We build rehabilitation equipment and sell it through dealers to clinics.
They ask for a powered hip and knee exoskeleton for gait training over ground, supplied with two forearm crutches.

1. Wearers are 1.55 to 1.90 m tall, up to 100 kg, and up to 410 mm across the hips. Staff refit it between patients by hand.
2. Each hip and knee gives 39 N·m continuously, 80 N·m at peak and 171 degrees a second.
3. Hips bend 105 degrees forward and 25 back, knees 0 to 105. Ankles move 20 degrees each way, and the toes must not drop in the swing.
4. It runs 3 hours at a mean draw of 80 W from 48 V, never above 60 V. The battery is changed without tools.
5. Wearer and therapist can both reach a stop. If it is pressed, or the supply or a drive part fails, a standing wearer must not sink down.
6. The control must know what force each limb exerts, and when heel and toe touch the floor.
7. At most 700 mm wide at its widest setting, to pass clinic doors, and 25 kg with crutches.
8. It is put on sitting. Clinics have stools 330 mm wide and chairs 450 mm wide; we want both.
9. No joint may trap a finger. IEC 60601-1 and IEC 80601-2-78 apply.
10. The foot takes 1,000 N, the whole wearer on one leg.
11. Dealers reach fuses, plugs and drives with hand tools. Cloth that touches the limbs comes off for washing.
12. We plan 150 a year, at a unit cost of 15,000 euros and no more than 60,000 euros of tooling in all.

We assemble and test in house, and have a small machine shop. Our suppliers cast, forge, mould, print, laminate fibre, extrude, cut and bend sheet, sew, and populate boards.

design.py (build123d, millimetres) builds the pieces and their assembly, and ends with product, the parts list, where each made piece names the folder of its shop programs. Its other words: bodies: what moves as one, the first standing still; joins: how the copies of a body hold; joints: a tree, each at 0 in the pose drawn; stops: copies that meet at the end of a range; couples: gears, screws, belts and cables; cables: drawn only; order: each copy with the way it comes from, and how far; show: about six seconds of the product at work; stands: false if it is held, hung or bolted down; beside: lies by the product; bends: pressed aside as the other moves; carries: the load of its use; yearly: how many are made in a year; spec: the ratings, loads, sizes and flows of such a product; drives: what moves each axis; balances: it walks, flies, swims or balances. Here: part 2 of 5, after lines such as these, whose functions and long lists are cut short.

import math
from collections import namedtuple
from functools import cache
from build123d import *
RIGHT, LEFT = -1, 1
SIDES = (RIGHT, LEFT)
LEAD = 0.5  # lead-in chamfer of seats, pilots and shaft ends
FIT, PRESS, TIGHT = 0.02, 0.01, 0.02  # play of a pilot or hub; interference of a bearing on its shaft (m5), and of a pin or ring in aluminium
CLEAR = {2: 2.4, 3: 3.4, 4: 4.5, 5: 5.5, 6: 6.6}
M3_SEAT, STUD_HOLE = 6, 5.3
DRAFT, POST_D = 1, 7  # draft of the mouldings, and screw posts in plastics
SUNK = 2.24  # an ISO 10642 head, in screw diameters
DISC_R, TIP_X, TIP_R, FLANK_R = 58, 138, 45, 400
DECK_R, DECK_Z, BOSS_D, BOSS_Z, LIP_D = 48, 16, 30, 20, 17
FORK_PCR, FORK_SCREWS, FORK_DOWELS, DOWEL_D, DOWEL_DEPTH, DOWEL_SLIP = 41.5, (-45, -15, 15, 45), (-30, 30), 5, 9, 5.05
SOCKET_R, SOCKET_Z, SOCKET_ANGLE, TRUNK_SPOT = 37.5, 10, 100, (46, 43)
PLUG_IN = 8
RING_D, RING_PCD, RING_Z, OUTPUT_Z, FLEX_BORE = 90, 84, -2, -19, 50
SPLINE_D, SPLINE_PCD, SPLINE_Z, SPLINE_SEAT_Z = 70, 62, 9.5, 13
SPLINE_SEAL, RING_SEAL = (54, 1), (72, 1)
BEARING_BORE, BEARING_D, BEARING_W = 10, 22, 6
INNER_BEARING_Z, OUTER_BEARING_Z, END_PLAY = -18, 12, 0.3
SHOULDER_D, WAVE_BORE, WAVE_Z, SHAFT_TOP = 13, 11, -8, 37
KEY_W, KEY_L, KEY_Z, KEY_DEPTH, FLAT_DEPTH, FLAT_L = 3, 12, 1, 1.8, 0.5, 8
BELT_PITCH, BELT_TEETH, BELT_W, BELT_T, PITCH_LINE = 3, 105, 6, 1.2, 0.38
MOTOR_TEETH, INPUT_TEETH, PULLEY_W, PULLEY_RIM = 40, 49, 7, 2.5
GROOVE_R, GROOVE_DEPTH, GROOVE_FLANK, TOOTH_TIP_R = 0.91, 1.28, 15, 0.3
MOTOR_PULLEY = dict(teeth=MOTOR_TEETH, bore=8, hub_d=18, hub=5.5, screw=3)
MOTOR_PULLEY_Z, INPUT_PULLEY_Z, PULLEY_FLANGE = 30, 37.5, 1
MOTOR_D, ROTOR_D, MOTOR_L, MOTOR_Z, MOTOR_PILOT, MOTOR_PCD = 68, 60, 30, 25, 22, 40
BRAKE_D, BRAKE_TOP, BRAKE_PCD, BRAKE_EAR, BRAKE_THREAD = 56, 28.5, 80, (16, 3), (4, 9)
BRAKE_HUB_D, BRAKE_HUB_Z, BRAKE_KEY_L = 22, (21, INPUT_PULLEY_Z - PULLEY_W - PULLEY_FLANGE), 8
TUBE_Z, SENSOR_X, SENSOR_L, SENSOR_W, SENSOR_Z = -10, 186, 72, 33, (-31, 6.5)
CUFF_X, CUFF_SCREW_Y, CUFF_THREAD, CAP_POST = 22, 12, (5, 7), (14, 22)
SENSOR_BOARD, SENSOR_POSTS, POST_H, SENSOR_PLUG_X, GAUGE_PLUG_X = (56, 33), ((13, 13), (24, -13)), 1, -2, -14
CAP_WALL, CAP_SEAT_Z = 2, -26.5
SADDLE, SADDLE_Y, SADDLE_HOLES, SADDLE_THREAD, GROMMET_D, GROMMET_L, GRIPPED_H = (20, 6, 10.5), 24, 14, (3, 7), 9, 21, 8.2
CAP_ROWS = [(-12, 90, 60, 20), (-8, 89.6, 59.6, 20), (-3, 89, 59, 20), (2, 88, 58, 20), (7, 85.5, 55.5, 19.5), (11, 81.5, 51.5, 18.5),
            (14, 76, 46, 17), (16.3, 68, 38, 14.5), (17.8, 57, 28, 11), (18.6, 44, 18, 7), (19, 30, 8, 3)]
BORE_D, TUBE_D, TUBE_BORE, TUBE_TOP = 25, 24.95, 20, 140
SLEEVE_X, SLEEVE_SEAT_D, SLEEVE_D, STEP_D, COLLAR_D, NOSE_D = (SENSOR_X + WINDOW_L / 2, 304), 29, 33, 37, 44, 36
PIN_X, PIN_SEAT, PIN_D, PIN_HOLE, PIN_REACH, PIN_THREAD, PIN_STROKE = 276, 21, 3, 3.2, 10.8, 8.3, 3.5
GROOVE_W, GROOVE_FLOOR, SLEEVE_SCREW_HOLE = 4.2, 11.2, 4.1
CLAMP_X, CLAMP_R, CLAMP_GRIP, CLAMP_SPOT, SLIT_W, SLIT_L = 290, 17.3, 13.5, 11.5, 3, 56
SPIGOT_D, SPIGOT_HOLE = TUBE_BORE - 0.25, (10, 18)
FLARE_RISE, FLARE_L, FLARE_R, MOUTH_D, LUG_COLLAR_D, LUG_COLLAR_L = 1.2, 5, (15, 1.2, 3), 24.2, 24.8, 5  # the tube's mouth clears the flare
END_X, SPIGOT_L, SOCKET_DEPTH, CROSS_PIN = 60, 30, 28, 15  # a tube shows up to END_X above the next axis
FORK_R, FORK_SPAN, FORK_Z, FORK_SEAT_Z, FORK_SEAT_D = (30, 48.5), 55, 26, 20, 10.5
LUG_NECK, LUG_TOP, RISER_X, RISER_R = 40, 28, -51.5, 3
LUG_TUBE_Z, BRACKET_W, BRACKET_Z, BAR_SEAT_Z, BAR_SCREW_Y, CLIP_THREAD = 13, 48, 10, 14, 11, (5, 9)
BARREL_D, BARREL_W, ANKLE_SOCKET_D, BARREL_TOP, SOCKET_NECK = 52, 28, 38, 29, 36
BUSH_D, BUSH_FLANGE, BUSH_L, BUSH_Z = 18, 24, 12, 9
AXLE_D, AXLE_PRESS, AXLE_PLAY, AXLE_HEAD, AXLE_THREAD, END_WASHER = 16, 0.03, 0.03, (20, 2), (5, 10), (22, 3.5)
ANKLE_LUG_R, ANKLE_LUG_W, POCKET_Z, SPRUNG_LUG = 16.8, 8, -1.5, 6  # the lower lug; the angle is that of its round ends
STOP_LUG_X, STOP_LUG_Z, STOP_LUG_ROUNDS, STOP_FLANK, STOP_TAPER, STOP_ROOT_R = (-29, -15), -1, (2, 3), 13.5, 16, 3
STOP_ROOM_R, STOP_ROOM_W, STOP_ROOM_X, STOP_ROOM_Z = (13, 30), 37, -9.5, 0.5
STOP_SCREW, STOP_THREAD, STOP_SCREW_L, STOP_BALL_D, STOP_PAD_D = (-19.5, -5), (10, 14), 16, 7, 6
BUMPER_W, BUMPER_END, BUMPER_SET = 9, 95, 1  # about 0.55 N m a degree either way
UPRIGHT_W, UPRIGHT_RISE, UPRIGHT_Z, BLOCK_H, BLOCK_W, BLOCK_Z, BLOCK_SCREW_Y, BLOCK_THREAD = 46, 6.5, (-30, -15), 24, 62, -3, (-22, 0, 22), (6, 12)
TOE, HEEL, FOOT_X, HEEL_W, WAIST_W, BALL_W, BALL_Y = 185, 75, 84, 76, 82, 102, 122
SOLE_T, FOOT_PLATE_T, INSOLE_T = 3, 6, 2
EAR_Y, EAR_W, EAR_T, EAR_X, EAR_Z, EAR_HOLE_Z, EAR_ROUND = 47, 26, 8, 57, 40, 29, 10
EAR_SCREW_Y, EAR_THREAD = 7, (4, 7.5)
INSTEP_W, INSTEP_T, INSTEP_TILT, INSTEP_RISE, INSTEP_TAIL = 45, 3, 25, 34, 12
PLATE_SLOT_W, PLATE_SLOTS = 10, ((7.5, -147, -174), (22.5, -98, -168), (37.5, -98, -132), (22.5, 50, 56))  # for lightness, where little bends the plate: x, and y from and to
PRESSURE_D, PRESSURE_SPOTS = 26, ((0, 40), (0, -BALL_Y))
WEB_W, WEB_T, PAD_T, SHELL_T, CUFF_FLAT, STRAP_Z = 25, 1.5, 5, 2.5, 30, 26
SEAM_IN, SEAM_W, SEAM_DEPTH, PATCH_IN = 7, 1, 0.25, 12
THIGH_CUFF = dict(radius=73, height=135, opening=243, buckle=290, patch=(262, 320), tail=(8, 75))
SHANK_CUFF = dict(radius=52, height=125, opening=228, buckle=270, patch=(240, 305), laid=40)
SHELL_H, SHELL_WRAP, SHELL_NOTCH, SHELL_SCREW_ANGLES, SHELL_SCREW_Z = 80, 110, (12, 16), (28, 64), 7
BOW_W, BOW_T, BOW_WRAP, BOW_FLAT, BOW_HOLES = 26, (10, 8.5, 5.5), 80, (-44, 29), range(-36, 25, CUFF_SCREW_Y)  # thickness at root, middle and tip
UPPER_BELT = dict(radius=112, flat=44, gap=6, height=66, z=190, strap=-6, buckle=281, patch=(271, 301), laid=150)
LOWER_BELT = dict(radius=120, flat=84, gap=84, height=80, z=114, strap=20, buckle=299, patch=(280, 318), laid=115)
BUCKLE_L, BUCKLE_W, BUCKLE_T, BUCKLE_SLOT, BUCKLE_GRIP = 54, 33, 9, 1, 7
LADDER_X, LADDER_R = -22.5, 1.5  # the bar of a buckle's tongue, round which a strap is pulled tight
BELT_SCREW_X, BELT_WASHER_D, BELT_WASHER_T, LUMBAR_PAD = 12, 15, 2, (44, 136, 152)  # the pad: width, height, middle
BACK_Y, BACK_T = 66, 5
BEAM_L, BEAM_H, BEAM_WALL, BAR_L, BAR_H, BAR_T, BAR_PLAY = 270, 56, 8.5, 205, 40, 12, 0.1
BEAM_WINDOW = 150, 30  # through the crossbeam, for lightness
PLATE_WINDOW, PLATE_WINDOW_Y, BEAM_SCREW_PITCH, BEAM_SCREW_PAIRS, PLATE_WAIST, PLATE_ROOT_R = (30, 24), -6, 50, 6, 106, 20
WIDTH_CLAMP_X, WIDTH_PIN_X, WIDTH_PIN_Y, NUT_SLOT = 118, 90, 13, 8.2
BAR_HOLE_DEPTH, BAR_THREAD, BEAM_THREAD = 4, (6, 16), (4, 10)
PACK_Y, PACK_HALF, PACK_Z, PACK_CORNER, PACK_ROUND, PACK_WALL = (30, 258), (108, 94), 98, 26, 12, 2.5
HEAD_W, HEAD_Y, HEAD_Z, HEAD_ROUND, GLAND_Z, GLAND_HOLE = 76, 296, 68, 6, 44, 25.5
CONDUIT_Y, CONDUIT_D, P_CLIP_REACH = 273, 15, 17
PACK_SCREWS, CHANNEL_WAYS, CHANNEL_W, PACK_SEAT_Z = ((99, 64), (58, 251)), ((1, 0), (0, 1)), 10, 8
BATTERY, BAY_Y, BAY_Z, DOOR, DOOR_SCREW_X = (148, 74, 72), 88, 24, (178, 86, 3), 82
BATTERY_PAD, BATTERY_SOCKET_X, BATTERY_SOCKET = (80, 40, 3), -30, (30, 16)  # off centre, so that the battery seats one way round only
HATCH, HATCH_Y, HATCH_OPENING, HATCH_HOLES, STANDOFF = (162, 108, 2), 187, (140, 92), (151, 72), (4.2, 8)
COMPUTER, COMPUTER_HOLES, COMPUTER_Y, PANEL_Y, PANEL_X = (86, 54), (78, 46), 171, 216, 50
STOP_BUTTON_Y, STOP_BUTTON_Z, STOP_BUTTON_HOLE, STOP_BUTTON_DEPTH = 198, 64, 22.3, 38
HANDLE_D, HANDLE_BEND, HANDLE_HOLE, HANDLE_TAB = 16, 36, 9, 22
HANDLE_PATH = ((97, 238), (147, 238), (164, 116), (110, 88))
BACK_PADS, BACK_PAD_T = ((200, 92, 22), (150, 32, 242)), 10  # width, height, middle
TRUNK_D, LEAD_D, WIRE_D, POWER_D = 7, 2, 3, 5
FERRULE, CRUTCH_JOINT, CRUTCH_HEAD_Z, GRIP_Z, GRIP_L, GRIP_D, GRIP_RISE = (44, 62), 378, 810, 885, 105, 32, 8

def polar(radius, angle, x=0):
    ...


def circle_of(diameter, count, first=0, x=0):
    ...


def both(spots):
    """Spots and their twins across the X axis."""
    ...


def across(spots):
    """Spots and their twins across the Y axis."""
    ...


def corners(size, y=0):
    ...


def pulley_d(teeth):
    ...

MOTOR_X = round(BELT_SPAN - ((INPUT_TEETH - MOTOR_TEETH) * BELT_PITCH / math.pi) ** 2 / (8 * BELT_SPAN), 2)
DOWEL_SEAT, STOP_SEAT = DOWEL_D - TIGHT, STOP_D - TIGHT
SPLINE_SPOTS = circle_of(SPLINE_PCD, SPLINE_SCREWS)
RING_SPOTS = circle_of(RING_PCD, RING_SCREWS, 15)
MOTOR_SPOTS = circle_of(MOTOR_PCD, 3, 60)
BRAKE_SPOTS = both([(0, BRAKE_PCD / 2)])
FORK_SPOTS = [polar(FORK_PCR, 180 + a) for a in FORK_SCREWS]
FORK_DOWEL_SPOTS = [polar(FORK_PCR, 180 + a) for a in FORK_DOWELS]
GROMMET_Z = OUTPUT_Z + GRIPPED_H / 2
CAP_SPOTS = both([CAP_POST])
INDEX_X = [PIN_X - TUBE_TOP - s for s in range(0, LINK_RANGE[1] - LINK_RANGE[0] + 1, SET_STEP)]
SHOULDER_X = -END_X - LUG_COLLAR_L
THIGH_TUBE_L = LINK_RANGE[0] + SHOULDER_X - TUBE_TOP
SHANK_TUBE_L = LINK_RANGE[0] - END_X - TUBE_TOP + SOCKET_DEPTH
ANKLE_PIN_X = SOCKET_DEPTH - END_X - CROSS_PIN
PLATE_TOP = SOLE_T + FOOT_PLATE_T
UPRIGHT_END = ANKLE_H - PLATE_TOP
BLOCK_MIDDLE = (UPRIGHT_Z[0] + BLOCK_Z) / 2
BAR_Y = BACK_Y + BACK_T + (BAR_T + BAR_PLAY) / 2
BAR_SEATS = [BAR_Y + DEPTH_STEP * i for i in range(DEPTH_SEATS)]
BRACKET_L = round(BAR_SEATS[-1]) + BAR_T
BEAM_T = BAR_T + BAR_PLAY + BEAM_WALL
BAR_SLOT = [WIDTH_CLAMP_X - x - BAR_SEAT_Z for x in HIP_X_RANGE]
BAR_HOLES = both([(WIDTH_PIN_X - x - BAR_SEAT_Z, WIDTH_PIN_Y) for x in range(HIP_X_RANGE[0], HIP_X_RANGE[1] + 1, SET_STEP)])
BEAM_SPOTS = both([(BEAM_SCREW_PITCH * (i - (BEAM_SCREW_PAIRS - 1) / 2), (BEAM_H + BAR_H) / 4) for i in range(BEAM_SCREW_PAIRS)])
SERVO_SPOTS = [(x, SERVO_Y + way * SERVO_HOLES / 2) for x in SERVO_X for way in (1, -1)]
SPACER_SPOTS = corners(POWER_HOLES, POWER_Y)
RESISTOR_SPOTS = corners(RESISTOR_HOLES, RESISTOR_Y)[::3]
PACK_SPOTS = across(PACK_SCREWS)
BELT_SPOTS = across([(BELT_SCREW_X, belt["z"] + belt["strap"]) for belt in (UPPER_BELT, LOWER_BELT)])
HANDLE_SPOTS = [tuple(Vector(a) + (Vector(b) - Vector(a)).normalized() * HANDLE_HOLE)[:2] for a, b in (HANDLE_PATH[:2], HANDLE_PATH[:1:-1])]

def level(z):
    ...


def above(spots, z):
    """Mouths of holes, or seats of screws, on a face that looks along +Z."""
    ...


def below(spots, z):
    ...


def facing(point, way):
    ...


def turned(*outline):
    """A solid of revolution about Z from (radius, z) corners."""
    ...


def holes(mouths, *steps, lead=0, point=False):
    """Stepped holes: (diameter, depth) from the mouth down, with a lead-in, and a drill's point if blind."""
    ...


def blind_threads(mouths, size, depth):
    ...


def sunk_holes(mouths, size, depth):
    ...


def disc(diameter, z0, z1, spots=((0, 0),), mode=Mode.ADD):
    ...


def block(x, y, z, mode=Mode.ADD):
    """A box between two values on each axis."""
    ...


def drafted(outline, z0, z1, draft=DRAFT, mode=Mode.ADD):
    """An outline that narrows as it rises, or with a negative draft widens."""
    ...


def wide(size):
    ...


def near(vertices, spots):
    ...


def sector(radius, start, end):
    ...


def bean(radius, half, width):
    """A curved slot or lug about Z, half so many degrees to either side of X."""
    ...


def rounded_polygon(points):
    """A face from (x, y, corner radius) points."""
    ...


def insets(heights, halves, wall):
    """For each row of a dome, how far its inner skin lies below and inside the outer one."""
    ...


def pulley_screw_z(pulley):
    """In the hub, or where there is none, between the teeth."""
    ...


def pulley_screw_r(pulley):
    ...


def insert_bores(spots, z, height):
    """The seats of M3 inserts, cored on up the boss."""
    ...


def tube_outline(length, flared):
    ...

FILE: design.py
def inner_tube(length, flared=False):
    """Index holes toward +Y, the key's groove toward -Y; the groove's ends stop the slide."""
    with BuildPart() as tube:
        with BuildSketch():
            Polygon(*((x, r) for r, x in tube_outline(length, flared)), align=None)
        revolve(axis=Axis.X)
        holes([facing((x, BORE_D / 2, 0), (0, 1, 0)) for x in INDEX_X], (PIN_HOLE, 5))
        with BuildSketch(Plane.XZ.offset(GROOVE_FLOOR)):
            with Locations(((INDEX_X[0] + INDEX_X[-1]) / 2, 0)):
                SlotCenterToCenter(INDEX_X[0] - INDEX_X[-1], GROOVE_W)
        extrude(amount=2, mode=Mode.SUBTRACT)
        holes([facing((length - CROSS_PIN, BORE_D / 2, 0), (0, 1, 0))], (DOWEL_D, BORE_D))
    return tube.part


def make_thigh_tube():
    return inner_tube(THIGH_TUBE_L, flared=True)


def make_shank_tube():
    return inner_tube(SHANK_TUBE_L)


def fork_outline(neck, reach):
    """The curved flange that bolts to a drive's deck, and its neck along -X."""
    with BuildSketch() as outline:
        add(sector(FORK_R[1], 180 - FORK_SPAN, 180 + FORK_SPAN))
        Circle(FORK_R[0], mode=Mode.SUBTRACT)
        fillet(outline.vertices(), 3)
        with Locations((-(reach + 40) / 2, 0)):
            Rectangle(reach - 40, neck)
        fillet(near(outline.vertices(), both([(-math.sqrt(FORK_R[1] ** 2 - neck ** 2 / 4), neck / 2)])), 4.5)
    return outline.sketch


def fork_holes(top):
    holes(above(FORK_SPOTS, top), (FORK_SEAT_D, top - FORK_SEAT_Z), (CLEAR[6], top - DECK_Z))
    holes(below(FORK_DOWEL_SPOTS, DECK_Z), (DOWEL_SLIP, top - DECK_Z), lead=LEAD)


def spigot_section():
    """Half of it, with its collar."""
    r, collar, tip, (long, short, root) = SPIGOT_D / 2, LUG_COLLAR_D / 2, SHOULDER_X - SPIGOT_L, FLARE_R
    return rounded_polygon([(tip, 0, 0), (RISER_X, 0, 0), (RISER_X, LUG_NECK / 2 - 1, 0), (-END_X, LUG_NECK / 2 - 1, 0), (-END_X, collar, root), (SHOULDER_X, collar, 0),
                            (SHOULDER_X, r + FLARE_RISE, short), (SHOULDER_X - FLARE_L, r, long), (tip + LEAD, r, 0), (tip, r - LEAD, 0)])


def make_knee_lug():
    with BuildPart() as lug:
        revolve(level(LUG_TUBE_Z) * spigot_section(), axis=Axis((0, 0, LUG_TUBE_Z), (1, 0, 0)))
        block((SHOULDER_X - SPIGOT_L, -END_X), wide(LUG_NECK), (0.5, LUG_TOP), Mode.INTERSECT)
        block((-END_X, RISER_X), wide(LUG_NECK), (0.5, DECK_Z))
        extrude(level(DECK_Z) * fork_outline(LUG_NECK, END_X), amount=LUG_TOP - DECK_Z)
        fillet(lug.edges().sort_by_distance((RISER_X, 0, DECK_Z))[0], RISER_R)
        holes([facing((SHOULDER_X - SPIGOT_L, 0, LUG_TUBE_Z), (-1, 0, 0))], SPIGOT_HOLE, point=True)
        holes([facing((SHOULDER_X - CROSS_PIN, TUBE_BORE / 2, LUG_TUBE_Z), (0, 1, 0))], (DOWEL_SEAT, TUBE_BORE))
        fork_holes(LUG_TOP)
    return lug.part


CLIP_MOUTHS = [facing((-BRACKET_L, 0, FORK_SEAT_Z), (-1, 0, 0))]
BAR_SPOTS = both([(-x, BAR_SCREW_Y) for x in BAR_SEATS])


def make_hip_bracket():
    """The width bar is screwed into the seat that brings the axis to the wearer's hip joint."""
    half = [(-BRACKET_L, BAR_H / 2, 3), (BAR_T / 2 + 1 - BAR_Y, BAR_H / 2, 10), (-DISC_R - 3, BRACKET_W / 2, 8), (-DECK_R - 1, BRACKET_W / 2, 0)]
    with BuildPart() as bracket:
        extrude(level(DECK_Z) * fork_outline(BRACKET_W, DISC_R), amount=FORK_Z - DECK_Z)
        extrude(level(BRACKET_Z) * rounded_polygon([*((x, -y, r) for x, y, r in half), *half[::-1]]), amount=FORK_Z - BRACKET_Z)
        block((-DISC_R, -DECK_R - 1), wide(BRACKET_W), (0.5, BRACKET_Z))
        for seat in BAR_SEATS:
            block([x - seat for x in wide(BAR_T + 0.05)], wide(BRACKET_W), (BRACKET_Z, BAR_SEAT_Z), Mode.SUBTRACT)
        holes(above(BAR_SPOTS, FORK_Z), (FORK_SEAT_D, FORK_Z - FORK_SEAT_Z), (CLEAR[6], FORK_Z - BAR_SEAT_Z))
        blind_threads(CLIP_MOUTHS, *CLIP_THREAD)
        fork_holes(FORK_Z)
    return bracket.part


@cache
def cap_body(wall=0):
    steps = insets([row[0] for row in CAP_ROWS], [row[2] / 2 for row in CAP_ROWS], wall)
    with BuildPart() as body:
        for (z, length, width, corner), (down, off) in zip(CAP_ROWS, steps):
            with BuildSketch(level(z - down)):
                RectangleRounded(length - 2 * off, width - 2 * off, corner - off)
        loft()
    return body.part


def cap_posts():
    """They stand on the output arm, below the cap's rim, each tied to the wall by a rib."""
    rim, top = CAP_ROWS[0][0], CAP_ROWS[-1][0]
    with BuildSketch() as feet:
        with Locations(*CAP_SPOTS):
            Circle(POST_D / 2)
    with BuildSketch() as ribs:
        with Locations(*both([(CAP_POST[0], CAP_POST[1] + 7)])):
            Rectangle(1.1, 9)
    with BuildPart() as posts:
        drafted(feet.sketch, OUTPUT_Z, top, -DRAFT / 2)
        drafted(ribs.sketch, rim + 1, top, -DRAFT / 2)
        insert_bores(CAP_SPOTS, OUTPUT_Z, top - OUTPUT_Z)
    return posts.part


def cap_skin():
    with BuildPart() as feet:
        add(cap_posts())
        split(bisect_by=level(CAP_ROWS[0][0]), keep=Keep.BOTTOM)
    with BuildPart() as skin:
        add(cap_body())
        add(feet.part)
    return skin.part


def cap_room():
    with BuildPart() as room:
        add(cap_body(CAP_WALL))
        add(cap_posts(), mode=Mode.SUBTRACT)
    return room.part


def cap_notches():
    with BuildPart() as notches:
        for way, tube in ((1, SLEEVE_D), (-1, BORE_D + 1)):
            with BuildSketch(Plane.YZ.offset(way * (SENSOR_L / 2 + 1))):
                with Locations((0, TUBE_Z - 5)):
                    SlotCenterToCenter(10, tube + 1, rotation=90)
            extrude(amount=way * 20)
            with BuildSketch(Plane.XZ.offset(way * (SADDLE_Y + SADDLE[1] / 2))):
                with Locations((SENSOR_PLUG_X, GROMMET_Z)):
                    Circle(GROMMET_D / 2 + 0.5)
            extrude(amount=way * 10)
    return notches.part


def make_sensor_cap():
    with BuildPart() as cap:
        add(cap_skin())
        add(cap_room(), mode=Mode.SUBTRACT)
        add(cap_notches(), mode=Mode.SUBTRACT)
    return cap.part


# ---------------------------------------------------------------- ankle and foot

def stop_mouths(y):
    return [Location(Plane((STOP_SCREW[0], way * y, STOP_SCREW[1]), x_dir=(1, 0, 0), z_dir=(0, way, 0))) for way in (1, -1)]


def flank_y(x, swing=0):
    """Where a flank of the stop lug crosses x, with the foot swung toward it."""
    slant = math.radians(STOP_TAPER - swing)
    return (STOP_FLANK + x * math.sin(slant)) / math.cos(slant)


def stop_lug_outline():
    half = [(x, flank_y(x), r) for x, r in zip(STOP_LUG_X, STOP_LUG_ROUNDS)]
    return rounded_polygon([*((x, -y, r) for x, y, r in half), *half[::-1]])


def stop_room():
    with BuildSketch() as room:
        Circle(STOP_ROOM_R[1])
        with Locations((STOP_ROOM_X, 0)):
            Rectangle(BARREL_D, STOP_ROOM_W, align=(Align.MAX, Align.CENTER), mode=Mode.INTERSECT)
        Circle(STOP_ROOM_R[0], mode=Mode.SUBTRACT)
        fillet([v for v in room.vertices() if abs(v.Y) > 1], 2.7)
    return room.sketch


def make_ankle_barrel():
    radius, face = BARREL_D / 2, BARREL_W / 2
    with BuildPart() as barrel:
        with BuildSketch(level(-face)) as outline:
            Circle(radius)
            Rectangle(BARREL_TOP, BARREL_D, align=(Align.MAX, Align.CENTER))
            chamfer(outline.vertices().group_by(Axis.X)[0], 3)
        extrude(amount=BARREL_W)
        with BuildSketch(Plane.YZ.offset(-BARREL_TOP)):
            Circle(ANKLE_SOCKET_D / 2)
        extrude(amount=BARREL_TOP - END_X)
        block((-SOCKET_NECK, -BARREL_TOP), wide(BARREL_D), (-ANKLE_SOCKET_D, -face), Mode.SUBTRACT)  # room for the upright's head
        holes([facing((-END_X, 0, 0), (-1, 0, 0))], (BORE_D, SOCKET_DEPTH), lead=LEAD)
        holes([facing((ANKLE_PIN_X, ANKLE_SOCKET_D / 2, 0), (0, 1, 0))], (DOWEL_SEAT, ANKLE_SOCKET_D))
        extrude(level(-face) * stop_room(), amount=STOP_ROOM_Z + face, mode=Mode.SUBTRACT)
        with BuildSketch(level(-face)):
            add(bean(ANKLE_LUG_R, BUMPER_END, BUMPER_W))
        extrude(amount=POCKET_Z + face, mode=Mode.SUBTRACT)
        blind_threads(stop_mouths(radius), *STOP_THREAD)
        disc(BUSH_FLANGE + 1, BUSH_Z, face, mode=Mode.SUBTRACT)
        holes(above([(0, 0)], BUSH_Z), (BUSH_D, BARREL_W), lead=LEAD)
        holes(below([(0, 0)], -face), (BUSH_D, 1), lead=LEAD)
    return barrel.part


AXLE_Z = BUSH_Z + 1.1
UPRIGHT_MOUTHS = [facing((UPRIGHT_END, y, BLOCK_MIDDLE), (1, 0, 0)) for y in BLOCK_SCREW_Y]


def make_ankle_upright():
    (inner, outer), shoulder = UPRIGHT_Z, UPRIGHT_END - BLOCK_H
    with BuildSketch() as outline:
        with Locations((-UPRIGHT_RISE, 0)):
            Circle(UPRIGHT_W / 2)
            Rectangle(UPRIGHT_END + UPRIGHT_RISE, UPRIGHT_W, align=(Align.MIN, Align.CENTER))
        with Locations((UPRIGHT_END, 0)):
            Rectangle(BLOCK_H, BLOCK_W, align=(Align.MAX, Align.CENTER))
        fillet(near(outline.vertices(), both([(shoulder, UPRIGHT_W / 2)])), 6.5)
    with BuildPart() as upright:
        block((-END_X, UPRIGHT_END), wide(BLOCK_W), UPRIGHT_Z)
        extrude(level(outer) * stop_lug_outline(), amount=STOP_LUG_Z - outer)
        fillet(upright.edges(Select.LAST).group_by(Axis.Z)[0], STOP_ROOT_R)
        with BuildSketch(level(outer)):
            with Locations((UPRIGHT_END, 0)):
                Rectangle(BLOCK_H, BLOCK_W, align=(Align.MAX, Align.CENTER))
            add(bean(ANKLE_LUG_R, SPRUNG_LUG, ANKLE_LUG_W))
        extrude(amount=BLOCK_Z - outer)
        extrude(level(inner) * outline.sketch, amount=STOP_LUG_Z - inner, mode=Mode.INTERSECT)
        with BuildSketch(level(inner)):
            with Locations((57, 0)):
                RectangleRounded(58, UPRIGHT_W - 12, 8)
        extrude(amount=12, mode=Mode.SUBTRACT)
        holes(below([(0, 0)], inner), (AXLE_HEAD[0] + 0.5, AXLE_HEAD[1]))
        holes(below([(0, 0)], inner + AXLE_HEAD[1]), (AXLE_D, outer - inner), lead=LEAD)
        blind_threads(UPRIGHT_MOUTHS, *BLOCK_THREAD)
    return upright.part


def axle_outline():
    (inner, outer), head, seat, journal = UPRIGHT_Z, AXLE_HEAD[0] / 2, (AXLE_D + AXLE_PRESS) / 2, (AXLE_D - AXLE_PLAY) / 2
    return [(0, inner), (head, inner), (head, inner + AXLE_HEAD[1]), (seat, inner + AXLE_HEAD[1]), (seat, outer - 1), (journal, outer),
            (journal, AXLE_Z - LEAD), (journal - LEAD, AXLE_Z), (0, AXLE_Z)]


def make_ankle_axle():
    """Pressed through the upright up to its head"""
    with BuildPart() as axle:
        add(turned(*axle_outline()))
        blind_threads(above([(0, 0)], AXLE_Z), *AXLE_THREAD)
    return axle.part


def plate_spots(side):
    return [(side * (FOOT_X + BLOCK_MIDDLE), y) for y in BLOCK_SCREW_Y]


def foot_outline(side, lugs=True):
    """The shape of a shoe, with a lug under each strap ear, and a wide one on its outer side under the upright."""
    heel, waist, ball, reach, half = HEEL_W / 2, WAIST_W / 2, BALL_W / 2, FOOT_X + BLOCK_Z, BLOCK_W / 2
    ear, (ear_front, ear_rear) = EAR_X + 3, (y - EAR_Y for y in wide(EAR_W + 4))
    back, toes = (heel, HEEL, 32), [(ball, -BALL_Y, 120), (heel, -TOE, 36)]
    if lugs:
        front = [(ear, ear_front, 6), (waist + 4, ear_front - 16, 20), *toes]
        inner, outer = [back, (waist, ear_rear + 16, 20), (ear, ear_rear, 6), *front], [(heel, HEEL, 16), (heel, half + 20, 10), (reach, half + 2, 3), (reach, -half - 2, 3), *front]
    else:
        inner = outer = [back, (waist, -EAR_Y, 0), *toes]
    points = [*((side * x, y, r) for x, y, r in outer), *((-side * x, y, r) for x, y, r in inner[::-1])]
    return rounded_polygon(points[::-side])


EAR_SPOTS = across([(EAR_X - EAR_T / 2, y - EAR_Y) for y in wide(2 * EAR_SCREW_Y)])
EAR_MOUTHS = [facing((x, 0, EAR_T / 2), (0, -1, 0)) for x in wide(2 * EAR_SCREW_Y)]
EAR_EYE = above([(0, EAR_HOLE_Z - PLATE_TOP)], EAR_T)


def make_strap_ear():
    with BuildPart() as ear:
        extrude(rounded_polygon([(-EAR_W / 2, 0, 0), (EAR_W / 2, 0, 0), *((x, EAR_Z - PLATE_TOP, EAR_ROUND) for x in wide(-EAR_W))]), amount=EAR_T)
        holes(EAR_EYE, (5, EAR_T))
        blind_threads(EAR_MOUTHS, *EAR_THREAD)
    return ear.part


def foot_blank(side):
    with BuildSketch() as blank:
        add(foot_outline(side))
        for x, start, end in PLATE_SLOTS:
            with Locations(*across([(x, (start + end) / 2)])):
                SlotCenterToCenter(abs(end - start), PLATE_SLOT_W, rotation=90, mode=Mode.SUBTRACT)
    return blank.sketch


def foot_plate(side):
    with BuildPart() as plate:
        extrude(level(SOLE_T) * foot_blank(side), amount=FOOT_PLATE_T, dir=(0, 0, 1))
        sunk_holes(below(plate_spots(side), SOLE_T), BLOCK_THREAD[0], FOOT_PLATE_T)
        sunk_holes(below(EAR_SPOTS, SOLE_T), EAR_THREAD[0], FOOT_PLATE_T)
    return plate.part


def make_right_foot_plate():
    return foot_plate(RIGHT)


def make_left_foot_plate():
    return foot_plate(LEFT)


def make_sole():
    """Turned over, it serves the other foot."""
    with BuildPart() as sole:
        with BuildSketch():
            add(foot_outline(LEFT))
            with Locations(*plate_spots(LEFT)):
                Circle(math.ceil(SUNK * BLOCK_THREAD[0] / 2), mode=Mode.SUBTRACT)
        extrude(amount=SOLE_T, dir=(0, 0, 1))
    return sole.part


def make_insole():
    """Windows for the heel and ball sensors, and a channel in which their lead is bonded"""
    with BuildPart() as insole:
        with BuildSketch():
            add(foot_outline(LEFT, lugs=False))
            with Locations(*PRESSURE_SPOTS):
                Circle(PRESSURE_D / 2 + 1, mode=Mode.SUBTRACT)
            Polygon((-2, -BALL_Y), (2, -BALL_Y), (2, PRESSURE_SPOTS[0][1] - 2), (HEEL_W, PRESSURE_SPOTS[0][1] - 2), (HEEL_W, PRESSURE_SPOTS[0][1] + 2),
                    (-2, PRESSURE_SPOTS[0][1] + 2), align=None, mode=Mode.SUBTRACT)
        extrude(amount=INSOLE_T, dir=(0, 0, 1))
    return insole.part


# ---------------------------------------------------------------- cuffs, belts and straps

# A band's left face starts at a point, on a heading, and runs through straights (length, 0) and turns (inside radius, angle to the left).
Band = namedtuple("Band", "start heading steps thickness height corner")


def stations(run):
    """Point and heading at the start of each step of a band, and at its end."""
    point, heading = Vector(run.start), run.heading
    out = [(point, heading)]
    for size, angle in run.steps:
        if angle:
            radius = size if angle > 0 else -size - run.thickness
            point = point + Vector(polar(radius, heading + 90)) + Vector(polar(radius, heading + angle - 90))
        else:
            point = point + Vector(polar(size, heading))
        heading += angle
        out.append((point, heading))
    return out


def band(run):
    marks = stations(run)
    with BuildPart() as part:
        with BuildSketch():
            with BuildLine():
                for off in (0, run.thickness):
                    for (size, angle), *ends in zip(run.steps, marks, marks[1:]):
                        a, b = (p + Vector(polar(off, h - 90)) for p, h in ends)
                        if angle:
                            TangentArc(a, b, tangent=polar(1, ends[0][1]))
                        else:
                            Line(a, b)
                for p, h in (marks[0], marks[-1]):
                    Line(p, p + Vector(polar(run.thickness, h - 90)))
            make_face()
        extrude(amount=run.height / 2, both=True)
        if run.corner:
            tips = [p + Vector(*polar(run.thickness / 2, h - 90), z) for p, h in (marks[0], marks[-1]) for z in wide(run.height)]
            fillet([min(part.edges(), key=lambda e: (e @ 0.5 - tip).length) for tip in tips], run.corner)
    return part.part


def seamed(run):
    """A pad that turns to the left only, with the seams of its edge binding on the outside."""
    off = run.thickness - SEAM_DEPTH
    seam = band(Band(Vector(run.start) + Vector(polar(off, run.heading - 90)), run.heading, [(size + off * bool(angle), angle) for size, angle in run.steps], 1, SEAM_W, 0))
    with BuildPart() as pad:
        add(band(run))
        with Locations(*((0, 0, z) for z in wide(run.height - 2 * SEAM_IN))):
            add(seam, mode=Mode.SUBTRACT)
    return pad.part


def buckle_place(centre, sizes):
    """On the patch of a cuff or belt: X along the strap, Z away from the wearer."""
    angle = sizes["buckle"]
    return Location(Plane(Vector(centre) + Vector(polar(sizes["radius"] + WEB_T, angle)), x_dir=polar(1, angle + 90), z_dir=polar(1, angle)))


def patch_run(centre, sizes, inset=PATCH_IN):
    radius, (start, end) = sizes["radius"], sizes["patch"]
    return Band(Vector(centre) + Vector(polar(radius, start)), start + 90, [(radius, end - start)], WEB_T, sizes["height"] - 2 * inset, 10)


def strap_run(buckle, rounds, lies_on, sizes):
    """Webbing drawn taut from the body of its buckle, anticlockwise over rounds (centre, radius), and back round the tongue's bar.
    Its free end is doubled and stands off, or lies back about the centres in lies_on. A radius is negative where the webbing turns right."""
    def on_buckle(x, z):
        return (buckle * Pos(x, 0, z)).position

    nose, bend, bar, lying = BUCKLE_L / 2 + 0.5, 5, LADDER_R + WEB_T, sizes["radius"] + WEB_T + 0.15
    rounds = [(on_buckle(BUCKLE_L / 2 - BUCKLE_GRIP, BUCKLE_SLOT), 0), (on_buckle(nose, BUCKLE_SLOT - bend), bend), *((Vector(c), r) for c, r in rounds),
              (on_buckle(-nose, BUCKLE_SLOT - bend), bend), (on_buckle(LADDER_X, BUCKLE_SLOT + bar), -bar),
              (on_buckle(-nose, BUCKLE_SLOT + 2 * bar - 2 * bend - WEB_T), -2 * bend - WEB_T), *((Vector(c), -lying - WEB_T) for c in lies_on if "laid" in sizes)]
    steps, headings = [], []
    for (a, ra), (b, rb) in zip(rounds, rounds[1:]):
        span = b - a
        straight = math.sqrt(max(0, span.length ** 2 - (ra - rb) ** 2))
        headings.append(math.degrees(math.atan2(span.Y, span.X) + math.atan2(ra - rb, straight)))
        if steps:
            turn = (headings[-1] - headings[-2]) % 360
            steps.append((ra, turn) if ra > 0 else (-ra - WEB_T, turn - 360))
        steps += [(straight, 0)] * (straight > 0.01)
    if "laid" in sizes:
        steps.append((lying, -sizes["laid"]))
    else:
        turn, length = sizes["tail"]
        steps += [(2 * bend, -turn), (length, 0), (WEB_T, 180), (length, 0)]
    return Band(rounds[0][0], headings[0], steps, WEB_T, WEB_W, 0)


FRONT, REAR = (0, -CUFF_FLAT / 2), (0, CUFF_FLAT / 2)  # a cuff's two centres; its X points to the link


def pad_run(cuff):
    inner, start = cuff["radius"] - PAD_T, cuff["opening"] + 4
    steps = [(inner, 360 - start), (CUFF_FLAT, 0), (inner, 180), (CUFF_FLAT, 0), (inner, start - 188)]
    return Band(Vector(FRONT) + Vector(polar(inner, start)), start + 90, steps, PAD_T, cuff["height"], 14)


def shell_run(cuff):
    return Band((cuff["radius"], FRONT[1]), 90, [(CUFF_FLAT, 0), (cuff["radius"], SHELL_WRAP)], SHELL_T, SHELL_H, 8)


def cuff_buckle(cuff):
    return buckle_place(FRONT, cuff)


def cuff_strap_run(cuff):
    radius = cuff["radius"]
    shell = [((radius, FRONT[1]), SHELL_T), (REAR, radius + SHELL_T), (Vector(REAR) + Vector(polar(radius, SHELL_WRAP)), SHELL_T)]
    return strap_run(cuff_buckle(cuff), [(FRONT, radius), *shell, (REAR, radius), (FRONT, radius)], (FRONT, REAR), cuff)


def shell_mouths(cuff, off=0):
    return [facing(Vector(*REAR, z) + Vector(polar(cuff["radius"] + off, a)), polar(-1, a)) for a in SHELL_SCREW_ANGLES for z in wide(2 * SHELL_SCREW_Z)]


def cuff_shell(cuff):
    """Wraps only the outer side and the rear, so that a stouter limb fits. The bow's screws are reached through its notch."""
    run, (width, reach) = shell_run(cuff), SHELL_NOTCH
    with BuildPart() as shell:
        add(band(run))
        add(band(run._replace(steps=[run.steps[0], (cuff["radius"], math.degrees(reach / cuff["radius"]))], height=width, corner=0)), mode=Mode.SUBTRACT)
        holes(shell_mouths(cuff, -LEAD), (CLEAR[3], SHELL_T + 2 * LEAD), lead=(SUNK * 3 - CLEAR[3]) / 2 + LEAD)
    return shell.part


def make_thigh_shell():
    return cuff_shell(THIGH_CUFF)


def make_shank_shell():
    return cuff_shell(SHANK_CUFF)


def make_thigh_pad():
    return seamed(pad_run(THIGH_CUFF))


def make_shank_pad():
    return seamed(pad_run(SHANK_CUFF))


def make_thigh_patch():
    return band(patch_run(FRONT, THIGH_CUFF))


def make_shank_patch():
    return band(patch_run(FRONT, SHANK_CUFF))


def make_thigh_strap():
    return band(cuff_strap_run(THIGH_CUFF))


def make_shank_strap():
    return band(cuff_strap_run(SHANK_CUFF))

BOW_SINK = 3  # the countersinks begin so far before the bow's flat, as the last lies in its curve


def bow_mouths(cuff, places=BOW_HOLES, off=0):
    return [facing((cuff["radius"] + SHELL_T - off, y, 0), (-1, 0, 0)) for y in places]


def cuff_bow(cuff):
    """Carries the drive's force round behind the limb. Its row of holes sets the cuff 12 forward or up to 24 back"""
    inner, (root, middle, tip), (front, heel) = cuff["radius"] + SHELL_T, BOW_T, BOW_FLAT

    def at(thickness, angle):
        return Vector(REAR) + Vector(polar(inner + thickness, angle))

    with BuildPart() as bow:
        with BuildSketch():
            with BuildLine():
                Polyline(at(0, 0), (inner, front), (inner + root, front), (inner + root, heel))
                ThreePointArc((inner + root, heel), at(middle, 45), at(tip, BOW_WRAP))
                Line(at(tip, BOW_WRAP), at(0, BOW_WRAP))
                ThreePointArc(at(0, BOW_WRAP), at(0, 45), at(0, 0))
            make_face()
        extrude(amount=BOW_W / 2, both=True)
        holes(bow_mouths(cuff, off=BOW_SINK), (CLEAR[5], root + BOW_SINK), lead=(SUNK * 5 - CLEAR[5]) / 2 + BOW_SINK)
        holes(shell_mouths(cuff, SHELL_T - 0.5), (3, root + 2))
    return bow.part


def make_thigh_bow():
    return cuff_bow(THIGH_CUFF)


def make_shank_bow():
    return cuff_bow(SHANK_CUFF)


def belt_run(belt):
    inner, end = belt["radius"] - PAD_T, (belt["flat"] - belt["gap"]) / 2
    steps = [(end, 0), (inner, 180), (belt["flat"], 0), (inner, 180), (end, 0)]
    return Band((belt["gap"] / 2, -inner), 0, [step for step in steps if step[0]], PAD_T, belt["height"], 18)


def belt_buckle(belt):
    return buckle_place((belt["flat"] / 2, 0), belt)


def belt_patch_run(belt):
    return patch_run((belt["flat"] / 2, 0), belt, SEAM_IN + 2)


def belt_strap_run(belt):
    centres = [(x, 0) for x in wide(-belt["flat"])]
    return strap_run(belt_buckle(belt), [(c, belt["radius"]) for c in centres], centres[1:], belt)


def belt_mouths(belt, z):
    return [facing((x, belt["radius"] + WEB_T, z), (0, 1, 0)) for x in wide(2 * BELT_SCREW_X)]


BELT_PAD_HOLE = BELT_WASHER_D + 1  # washer and head sink into the padding and clamp the webbing alone


def screwed(cloth, mouths, hole=CLEAR[5]):
    with BuildPart() as part:
        add(cloth)
        holes(mouths, (hole, PAD_T + WEB_T))
    return part.part


def make_upper_belt():
    return screwed(seamed(belt_run(UPPER_BELT)), belt_mouths(UPPER_BELT, UPPER_BELT["strap"]), BELT_PAD_HOLE)


def make_lower_belt():
    return screwed(seamed(belt_run(LOWER_BELT)), belt_mouths(LOWER_BELT, LOWER_BELT["strap"]), BELT_PAD_HOLE)


def make_upper_belt_strap():
    return screwed(band(belt_strap_run(UPPER_BELT)), belt_mouths(UPPER_BELT, 0))


def make_lower_belt_strap():
    return screwed(band(belt_strap_run(LOWER_BELT)), belt_mouths(LOWER_BELT, 0))


def make_upper_belt_patch():
    return band(belt_patch_run(UPPER_BELT))


def make_lower_belt_patch():
    return band(belt_patch_run(LOWER_BELT))


INSTEP_RUN = Band((EAR_X, -INSTEP_RISE - INSTEP_TAIL), 90, [(INSTEP_RISE + INSTEP_TAIL, 0), (EAR_X, 180), (14, 0)], INSTEP_T, INSTEP_W, 13)
INSTEP_MOUTHS = [facing((EAR_X + INSTEP_T, -INSTEP_RISE, 0), (1, 0, 0))]


def make_instep_strap():
    return screwed(band(INSTEP_RUN), INSTEP_MOUTHS)


# ---------------------------------------------------------------- pelvis and back unit

def make_width_bar():
    """X 0 is its outer end. The nut of the cam clamp runs in the groove; the slot's ends stop the slide."""
    with BuildPart() as bar:
        block((-BAR_L, 0), wide(BAR_H), (0, BAR_T))
        for slot, more, depth in ((NUT_SLOT, 3, BAR_T + BAR_PLAY / 2 + BEAM_WALL - CLAMP_GRIP), (5.1, 0, BAR_T)):
            with BuildSketch():
                with Locations((sum(BAR_SLOT) / 2, 0)):
                    SlotCenterToCenter(BAR_SLOT[0] - BAR_SLOT[1] + more, slot)
            extrude(amount=depth, mode=Mode.SUBTRACT)
        holes(above(BAR_HOLES, BAR_T), (PIN_HOLE, BAR_HOLE_DEPTH), point=True)
        blind_threads(BAR_MOUTHS, *BAR_THREAD)
    return bar.part


BAR_MOUTHS = [facing((0, y, BAR_T / 2), (1, 0, 0)) for y in wide(2 * BAR_SCREW_Y)]
WIDTH_PIN_SPOTS = across([(WIDTH_PIN_X, -WIDTH_PIN_Y)])
WIDTH_CLAMP_SPOTS = across([(WIDTH_CLAMP_X, 0)])


def make_crossbeam():
    with BuildPart() as beam:
        with BuildSketch():
            RectangleRounded(BEAM_L, BEAM_H, 3)
            RectangleRounded(*BEAM_WINDOW, 8, mode=Mode.SUBTRACT)
        extrude(amount=BEAM_T)
        block(wide(BEAM_L), wide(BAR_H + BAR_PLAY), (0, BAR_T + BAR_PLAY), Mode.SUBTRACT)
        blind_threads(below(BEAM_SPOTS, 0), *BEAM_THREAD)
        holes(above(WIDTH_PIN_SPOTS, BEAM_T), (6, BEAM_WALL))
        holes(above(WIDTH_CLAMP_SPOTS, BEAM_T), (STUD_HOLE, BEAM_WALL))
    return beam.part


FLANK_SLOPE = (PACK_HALF[0] - PACK_HALF[1]) / (PACK_Y[1] - PACK_Y[0])


def pack_outline(off=0):
    low, high, corner = PACK_Y[0] + off, PACK_Y[1] - off, PACK_CORNER - off
    broad, narrow = (PACK_HALF[0] - FLANK_SLOPE * (y - PACK_Y[0]) - off * math.hypot(1, FLANK_SLOPE) for y in (low, high))
    return rounded_polygon([(broad, low, corner), (narrow, high, corner), (-narrow, high, corner), (-broad, low, corner)])


def head_outline(off=0):
    half = HEAD_W / 2 - off
    return rounded_polygon([(half, PACK_Y[1] - 20, 0), (half, HEAD_Y - off, HEAD_ROUND + 1 - off), (-half, HEAD_Y - off, HEAD_ROUND + 1 - off), (-half, PACK_Y[1] - 20, 0)])


def back_plate_outline():
    with BuildSketch() as outline:
        add(pack_outline())
        add(head_outline())
        RectangleRounded(BEAM_L, 2 * PACK_Y[0], 3)
        with Locations((0, BEAM_H / 2 + 10)):
            Rectangle(2 * PLATE_WAIST, 60)
        fillet(near(outline.vertices(), across([(PLATE_WAIST, PACK_Y[0])])), PLATE_ROOT_R)
        for x, y in across(HANDLE_SPOTS):
            SlotCenterPoint((x - math.copysign(10, x), y), (x, y), HANDLE_TAB)
        with Locations((0, PLATE_WINDOW_Y)), GridLocations(BEAM_SCREW_PITCH, 0, BEAM_SCREW_PAIRS - 1, 1):
            RectangleRounded(*PLATE_WINDOW, 8, mode=Mode.SUBTRACT)
    return outline.sketch


def make_back_plate():
    with BuildPart() as plate:
        extrude(back_plate_outline(), amount=BACK_T)
        sunk_holes(below(BEAM_SPOTS, 0), 4, BACK_T)
        holes(below(SERVO_SPOTS + SPACER_SPOTS + RESISTOR_SPOTS, 0), (3, BACK_T))
        holes(below(PACK_SPOTS, 0), (4, BACK_T))
        holes(below(BELT_SPOTS, 0), (5, BACK_T))
        sunk_holes(below(across(HANDLE_SPOTS), 0), 5, BACK_T)
    return plate.part


def pack_body(wall=0):
    """The back unit, with the head from which the two conduits leave, the battery's bay, and a channel down to each screw."""
    with BuildPart() as head:
        drafted(head_outline(wall), BACK_T, HEAD_Z - wall)
        fillet(head.edges().group_by(Axis.Z)[-1], HEAD_ROUND - 1 - wall)
    with BuildSketch() as bay:
        with Locations((0, BAY_Y)):
            RectangleRounded(BATTERY[0] + 1 + 2 * wall, BATTERY[1] + 1 + 2 * wall, 5 + wall)
    with BuildSketch() as channels:
        for (x, y), (u, v) in zip(PACK_SPOTS, across(CHANNEL_WAYS)):
            SlotCenterPoint((x + 10 * u, y + 10 * v), (x, y), CHANNEL_W + 2 * wall)
    with BuildPart() as body:
        drafted(pack_outline(wall), BACK_T, PACK_Z - wall)
        fillet(body.edges().group_by(Axis.Z)[-1], PACK_ROUND - wall)
        add(head.part)
        drafted(bay.sketch, BAY_Z - wall, PACK_Z, -DRAFT, Mode.SUBTRACT)
        drafted(channels.sketch, BACK_T if wall else PACK_SEAT_Z, PACK_Z, -DRAFT, Mode.SUBTRACT)
    return body.part


GLAND_X = HEAD_W / 2 - (GLAND_Z - BACK_T) * math.tan(math.radians(DRAFT))
GLAND_MOUTHS = [Pos(-s * GLAND_X, CONDUIT_Y, GLAND_Z) * Rot(0, -s * (90 - DRAFT), 0) * Rot(0, 0, 90) for s in SIDES]
STOP_BUTTON_MOUTH = (Pos(FLANK_SLOPE * (STOP_BUTTON_Y - PACK_Y[0]) - PACK_HALF[0], STOP_BUTTON_Y, BACK_T) * Rot(0, 0, -math.degrees(math.atan(FLANK_SLOPE)))
                     * Rot(0, DRAFT, 0) * Pos(0, 0, STOP_BUTTON_Z - BACK_T) * Rot(0, -90, 0))
DOOR_SPOTS = across([(DOOR_SCREW_X, BAY_Y)])
COMPUTER_SPOTS = corners(COMPUTER_HOLES, COMPUTER_Y)
HATCH_SPOTS = corners(HATCH_HOLES, HATCH_Y)
HATCH_Z = PACK_Z + HATCH[2]
COMPUTER_Z = HATCH_Z - STANDOFF[1]


def pack_skin():
    with BuildPart() as skin:
        add(pack_body())
        holes(above(DOOR_SPOTS, PACK_Z), (5, 9))
        holes(above(HATCH_SPOTS, PACK_Z), (4, 7))
        holes(above(PACK_SPOTS, PACK_SEAT_Z), (CLEAR[4], PACK_SEAT_Z - BACK_T))
        block([BATTERY_SOCKET_X + x for x in wide(BATTERY_SOCKET[0] - 4)], [BAY_Y + y for y in wide(BATTERY_SOCKET[1] - 4)], (BAY_Z - PACK_WALL, BAY_Z), Mode.SUBTRACT)
        with BuildSketch(level(PACK_Z)):
            with Locations((0, HATCH_Y)):
                RectangleRounded(*HATCH_OPENING, 6)
        extrude(amount=-PACK_WALL, mode=Mode.SUBTRACT)
    return skin.part


def pack_room():
    with BuildSketch() as door_feet:
        for x, y in DOOR_SPOTS:
            SlotCenterPoint((x - math.copysign(4, x), y), (x, y), 9)
    with BuildSketch() as hatch_feet:
        with Locations(*HATCH_SPOTS):
            Circle(POST_D / 2)
    with BuildPart() as bosses:
        drafted(door_feet.sketch, PACK_Z - 11, PACK_Z, -DRAFT)
        drafted(hatch_feet.sketch, PACK_Z - 8.5, PACK_Z, -DRAFT)
    with BuildPart() as room:
        add(pack_body(PACK_WALL))
        add(bosses.part, mode=Mode.SUBTRACT)
    return room.part


def make_back_shell():
    with BuildPart() as shell:
        add(pack_skin())
        add(pack_room(), mode=Mode.SUBTRACT)
        holes(GLAND_MOUTHS, (GLAND_HOLE, PACK_WALL + 1))
        holes([STOP_BUTTON_MOUTH], (STOP_BUTTON_HOLE, PACK_WALL + 1))
    return shell.part


def make_service_hatch():
    """Carries main switch, charge socket and computer, on long leads. Behind it lie the fuses and every plug of the power board"""
    with BuildPart() as hatch:
        with BuildSketch(level(PACK_Z)):
            with Locations((0, HATCH_Y)):
                RectangleRounded(*HATCH[:2], 10)
            with Locations(*across([(57, COMPUTER_Y)])):
                with GridLocations(0, 7, 1, 7):
                    SlotOverall(20, 3, mode=Mode.SUBTRACT)
        extrude(amount=HATCH[2])
        holes(above(HATCH_SPOTS, HATCH_Z), (CLEAR[3], HATCH[2]))
        holes(above(COMPUTER_SPOTS, HATCH_Z), (STANDOFF[0], HATCH[2]))
        for x, hole in ((-PANEL_X, 12.2), (PANEL_X, 16.2)):
            holes(above([(x, PANEL_Y)], HATCH_Z), (hole, HATCH[2]))
    return hatch.part


def make_battery_door():
    with BuildPart() as door:
        with BuildSketch():
            RectangleRounded(*DOOR[:2], 10)
        extrude(amount=DOOR[2])
        holes(above(across([(DOOR_SCREW_X, 0)]), DOOR[2]), (CLEAR[4], DOOR[2]))
    return door.part


def flat_pad(width, height, thickness):
    with BuildPart() as pad:
        with BuildSketch():
            RectangleRounded(width, height, 12)
        extrude(amount=thickness)
    return pad.part


def make_battery_pad():
    return flat_pad(*BATTERY_PAD)


def make_lower_back_pad():
    return flat_pad(*BACK_PADS[0][:2], BACK_PAD_T)


def make_upper_back_pad():
    return flat_pad(*BACK_PADS[1][:2], BACK_PAD_T)


def make_lumbar_pad():
    """Lies inside both belts, over the heads of their screws"""
    return flat_pad(*LUMBAR_PAD[:2], PAD_T)


def make_handle():
    """Tapped right through, so that it serves either side."""
    with BuildPart() as handle:
        with BuildLine() as path:
            FilletPolyline(*HANDLE_PATH, radius=HANDLE_BEND)
        with BuildSketch(Plane(HANDLE_PATH[0], z_dir=(1, 0, 0))):
            Circle(HANDLE_D / 2)
        sweep(path=path.line)
        holes(above(HANDLE_SPOTS, HANDLE_D / 2), (5, HANDLE_D))
    return handle.part


def make_grip_end():
    """Closes a crutch's grip and carries its button. Z runs out along the grip."""
    with BuildPart() as end:
        for z, radius, drop in ((0, GRIP_D / 2, 2), (9, 19, 12), (15, 18.5, 12), (18, 15.5, 11)):
            with BuildSketch(level(z)):
                Circle(radius)
                with Locations((0, -drop - 8)):
                    Circle(radius / 2 + 1)
                make_hull()
        loft(ruled=True)
        disc(GRIP_D - 6.5, -14, 0)
        holes(above([(0, 0)], 18), (19.4, 32))
    return end.part


# ---------------------------------------------------------------- bought parts

def with_socket(outline, size, top, depth):
    with BuildPart() as screw:
        add(turned(*outline))
        with BuildSketch(level(top)):
            RegularPolygon(size / 2, 6, major_radius=False)
        extrude(amount=-depth, mode=Mode.SUBTRACT)
    return screw.part


def shank_outline(size, length):
    return (0, -length), (0.4 * size, -length), (size / 2, 0.1 * size - length)


@cache
def cap_screw(size, length):
    head = {2: 3.8, 3: 5.5, 4: 7, 5: 8.5, 6: 10}[size] / 2
    return with_socket([*shank_outline(size, length), (size / 2, 0), (head, 0), (head, 0.9 * size), (head - 0.1 * size, size), (0, size)], 0.8 * size, size, size / 2)


@cache
def button_screw(size, length):
    head, top = 0.95 * size, 0.55 * size
    return with_socket([*shank_outline(size, length), (size / 2, 0), (head, 0), (head, 0.15 * top), (0.75 * head, 0.65 * top), (0.4 * head, top), (0, top)], 0.6 * size, top, size / 3)


def make_flanged_screw():
    with BuildPart() as screw:
        add(button_screw(5, 8))
        disc(11.8, 0, 1)
    return screw.part


@cache
def sunk_screw(size, length):
    return with_socket([*shank_outline(size, length), (size / 2, (1 - SUNK) * size / 2), (SUNK * size / 2, 0), (0, 0)], 0.6 * size, 0, size / 3)


@cache
def pan_screw(size, length):
    return turned(*shank_outline(size, length), (size / 2, 0), (size, 0), (size, 0.35 * size), (0.6 * size, 0.8 * size), (0, 0.8 * size))


@cache
def set_screw(size, length):
    return with_socket([*shank_outline(size, length), (size / 2, 0), (0, 0)], size / 2, 0, size / 2)


def tube_of(outside, bore, z0, z1):
    return turned((bore / 2, z0), (outside / 2, z0), (outside / 2, z1), (bore / 2, z1))


def rod_of(diameter, length, edge=0.1):
    r = diameter / 2
    return turned((0, 0), (r - edge, 0), (r, edge), (r, length - edge), (r - edge, length), (0, length))


def dowel(diameter, length):
    return rod_of(diameter, length, diameter / 10)


def insert(size, length):
    return tube_of(size + 1, size, -length, 0)


@cache
def nut(size, flats, height):
    with BuildPart() as part:
        with BuildSketch():
            RegularPolygon(flats / 2, 6, major_radius=False)
            Circle(size / 2, mode=Mode.SUBTRACT)
        extrude(amount=height)
    return part.part


def make_lock_nut():
    with BuildPart() as part:
        add(nut(5, 8, 4.7))
        add(turned((2.5, 4.7), (3.75, 4.7), (3.2, 6.2), (2.5, 6.2)))
    return part.part


def o_ring(bore, cord):
    with BuildPart() as ring:
        Torus((bore + cord) / 2, cord / 2)
    return ring.part


def seal_groove(seal, face, way):
    """An O-ring's groove: 20% squeeze, 75% fill."""
    bore, cord = seal
    add(tube_of(bore + 2.6 * cord, bore, *sorted((face, face + way * 0.8 * cord))), mode=Mode.SUBTRACT)


def make_circular_spline():
    """With the inner ring of the crossed roller bearing."""
    with BuildPart() as spline:
        add(turned((27, -16), (37.95, -16), (37.95, -12), (39.45, -12), (39.45, -6), (37.95, -6), (37.95, RING_Z), (SPLINE_D / 2 - 0.01, RING_Z),
                   (SPLINE_D / 2 - 0.01, SPLINE_Z), (25.8, SPLINE_Z), (25.8, RING_Z), (27, RING_Z)))
        holes(above(SPLINE_SPOTS, SPLINE_Z), (3, 8))
        seal_groove(SPLINE_SEAL, SPLINE_Z, -1)
    return spline.part


def make_flexspline():
    """With the outer ring of the crossed roller bearing."""
    with BuildPart() as spline:
        add(turned((FLEX_BORE / 2, OUTPUT_Z), (RING_D / 2, OUTPUT_Z), (RING_D / 2, RING_Z), (38, RING_Z), (38, -5.95), (39.5, -5.95), (39.5, -12.05), (38, -12.05),
                   (38, -16.5), (25.5, -16.5), (25.5, 8), (FLEX_BORE / 2, 8)))
        holes(above(RING_SPOTS, RING_Z), (CLEAR[3], RING_Z - OUTPUT_Z))
        seal_groove(RING_SEAL, OUTPUT_Z, 1)
    return spline.part


def make_wave_generator():
    with BuildPart() as wave:
        add(turned((WAVE_BORE / 2, WAVE_Z), (11, WAVE_Z), (11, 0), (24.9, 0), (24.9, 7), (9, 7), (9, 9), (SHOULDER_D / 2, 9),
                   (SHOULDER_D / 2, OUTER_BEARING_Z), (WAVE_BORE / 2, OUTER_BEARING_Z)))
        block((0, WAVE_BORE / 2 + KEY_W - KEY_DEPTH + 0.2), wide(KEY_W), (WAVE_Z, 8), Mode.SUBTRACT)
    return wave.part


def parallel_key(length):
    with BuildPart() as key:
        with BuildSketch(Plane.YZ):
            SlotOverall(length, KEY_W, rotation=90)
        extrude(amount=KEY_W)
    return key.part


def make_brake_body():
    """Magnet, springs and pressure plate. It is centred on the housing's boss."""
    with BuildPart() as body:
        disc(BRAKE_D, DECK_Z, BRAKE_TOP)
        with BuildSketch(level(DECK_Z)):
            SlotCenterToCenter(BRAKE_PCD, BRAKE_EAR[0], rotation=90)
        extrude(amount=BRAKE_EAR[1])
        holes(below([(0, 0)], DECK_Z), (BOSS_D + 0.15, BOSS_Z + 0.3 - DECK_Z), (BRAKE_HUB_D + 0.2, BRAKE_TOP - DECK_Z), lead=LEAD)
        holes(below(BRAKE_SPOTS, DECK_Z), (CLEAR[4], BRAKE_EAR[1]))
    return body.part


def make_brake_hub():
    low, high = BRAKE_HUB_Z
    with BuildPart() as hub:
        disc(BRAKE_HUB_D, low, high)
        holes(below([(0, 0)], low), (BEARING_BORE + FIT, high - low), lead=LEAD)
        block((0, BEARING_BORE / 2 + KEY_W - KEY_DEPTH + 0.2), wide(KEY_W), BRAKE_HUB_Z, Mode.SUBTRACT)
    return hub.part


def make_motor_stator():
    """Flange, Hall and encoder board, and wound core. Z 0 is the mounting face."""
    with BuildPart() as stator:
        add(turned((4.05, 5 - MOTOR_L), (25, 5 - MOTOR_L), (25, -8), (MOTOR_D / 2 - 2, -8), (MOTOR_D / 2 - 2, -4), (MOTOR_D / 2, -4), (MOTOR_D / 2, 0),
                   (MOTOR_PILOT / 2 - 0.02, 0), (MOTOR_PILOT / 2 - 0.02, 2.5), (4.05, 2.5)))
        holes(above(MOTOR_SPOTS, 0), (4, 7.5))
    return stator.part


def make_motor_rotor():
    shaft, flat = MOTOR_PULLEY["bore"] / 2 - 0.01, MOTOR_PULLEY_Z - MOTOR_Z + pulley_screw_z(MOTOR_PULLEY)
    with BuildPart() as rotor:
        add(turned((0, -MOTOR_L), (ROTOR_D / 2, -MOTOR_L), (ROTOR_D / 2, -9), (25.5, -9), (25.5, 3 - MOTOR_L), (7, 3 - MOTOR_L), (7, 4.9 - MOTOR_L), (shaft, 4.9 - MOTOR_L),
                   (shaft, 2.6), (5, 2.6), (5, MOTOR_PULLEY_Z - MOTOR_Z), (shaft, MOTOR_PULLEY_Z - MOTOR_Z), (shaft, flat + 2.5), (0, flat + 2.5)))
        block((MOTOR_PULLEY["bore"] / 2 - FLAT_DEPTH, 9), wide(9), (flat - 5, flat + 3), Mode.SUBTRACT)
        holes(below(circle_of(36, 6), -MOTOR_L), (12, 3))  # open, as its own fan
    return rotor.part


def toothed_pulley(pulley):
    """HTD 3M pulley: teeth from Z 0, then one flange and the hub, if it has one."""
    tips, flange = pulley_d(pulley["teeth"]) / 2, PULLEY_W + PULLEY_FLANGE
    hub, centre = flange + pulley["hub"], tips - GROOVE_DEPTH + GROOVE_R
    foot = Vector(polar(GROOVE_R, 90 + GROOVE_FLANK, centre))
    mouth = foot + Vector(polar(1, GROOVE_FLANK))
    with BuildSketch() as groove:
        with BuildLine():
            ThreePointArc(foot, (centre - GROOVE_R, 0), (foot.X, -foot.Y))
            Polyline((foot.X, -foot.Y), (mouth.X, -mouth.Y), mouth, foot)
        make_face()
    with BuildPart() as part:
        with BuildSketch() as teeth:
            Circle(tips)
            with PolarLocations(0, pulley["teeth"]):
                add(groove.sketch, mode=Mode.SUBTRACT)
            fillet([v for v in teeth.vertices() if math.hypot(v.X, v.Y) > tips - 0.01], TOOTH_TIP_R)
        extrude(amount=PULLEY_W)
        disc(round(2 * (tips + PULLEY_RIM)), PULLEY_W, flange)
        if pulley["hub"]:
            disc(pulley["hub_d"], flange, hub)
        holes(below([(0, 0)], 0), (pulley["bore"], hub), lead=LEAD)
        holes([facing((pulley_screw_r(pulley), 0, pulley_screw_z(pulley)), (1, 0, 0))], (pulley["screw"], pulley_screw_r(pulley)))
    return part.part


def make_bearing_spacer():
    return tube_of(SHOULDER_D, BEARING_BORE + 0.1, OUTER_BEARING_Z + BEARING_W, BRAKE_HUB_Z[0])


def make_pulley_spacer():
    """Stands in a hip where a knee has its brake's hub."""
    return tube_of(SHOULDER_D, BEARING_BORE + 0.1, *BRAKE_HUB_Z)


def make_toothed_belt():
    with BuildPart() as belt:
        with BuildSketch():
            for off, mode in ((BELT_T, Mode.ADD), (0, Mode.SUBTRACT)):
                big, small = (pulley_d(teeth) / 2 + off for teeth in (INPUT_TEETH, MOTOR_TEETH))
                angle = math.degrees(math.acos((big - small) / MOTOR_X))
                with BuildLine():
                    ThreePointArc(polar(big, angle), (-big, 0), polar(big, -angle))
                    Line(polar(big, -angle), polar(small, -angle, MOTOR_X))
                    ThreePointArc(polar(small, -angle, MOTOR_X), (MOTOR_X + small, 0), polar(small, angle, MOTOR_X))
                    Line(polar(small, angle, MOTOR_X), polar(big, angle))
                make_face(mode=mode)
        extrude(amount=BELT_W / 2, both=True)
    return belt.part


def drive_socket(plug):
    half, mouth = plug["grip"] / 2 + 1.25, plug["mouth"]
    with BuildPart() as socket:
        block((-plug["back"], plug["front"]), wide(2 * half), (0, SOCKET_Z + half))
        with BuildSketch(Plane.YZ):
            with Locations((0, SOCKET_Z)):
                Circle(half - 0.25)
        extrude(amount=mouth)
        holes([facing((mouth, 0, SOCKET_Z), (1, 0, 0))], (plug["nose"], PLUG_IN))
        block((mouth - PLUG_IN, mouth), wide(2), (SOCKET_Z, SOCKET_Z + plug["nose"] / 2 + 0.8), Mode.SUBTRACT)
        holes(below([(0, 0)], 0), (3, 5))
    return socket.part


def cable_plug(plug):
    """X 0 is the socket's mouth, so that the whole release sleeve stands outside the cover."""
    nose, grip, out = plug["nose"] / 2, plug["grip"] / 2, plug["out"]
    with BuildPart() as part:
        with BuildSketch():
            Polygon((-PLUG_IN, 0), (out, 0), (out, TRUNK_D / 2 + 0.7), (0.65 * out, grip), (0, grip), (0, nose), (-PLUG_IN, nose), align=None)
        revolve(axis=Axis.X)
        block((-PLUG_IN, 0), wide(1.9), (0, nose + 0.7))
    return part.part


def slab(length, width, height):
    with BuildPart() as part:
        block(wide(length), wide(width), (0, height))
    return part.part
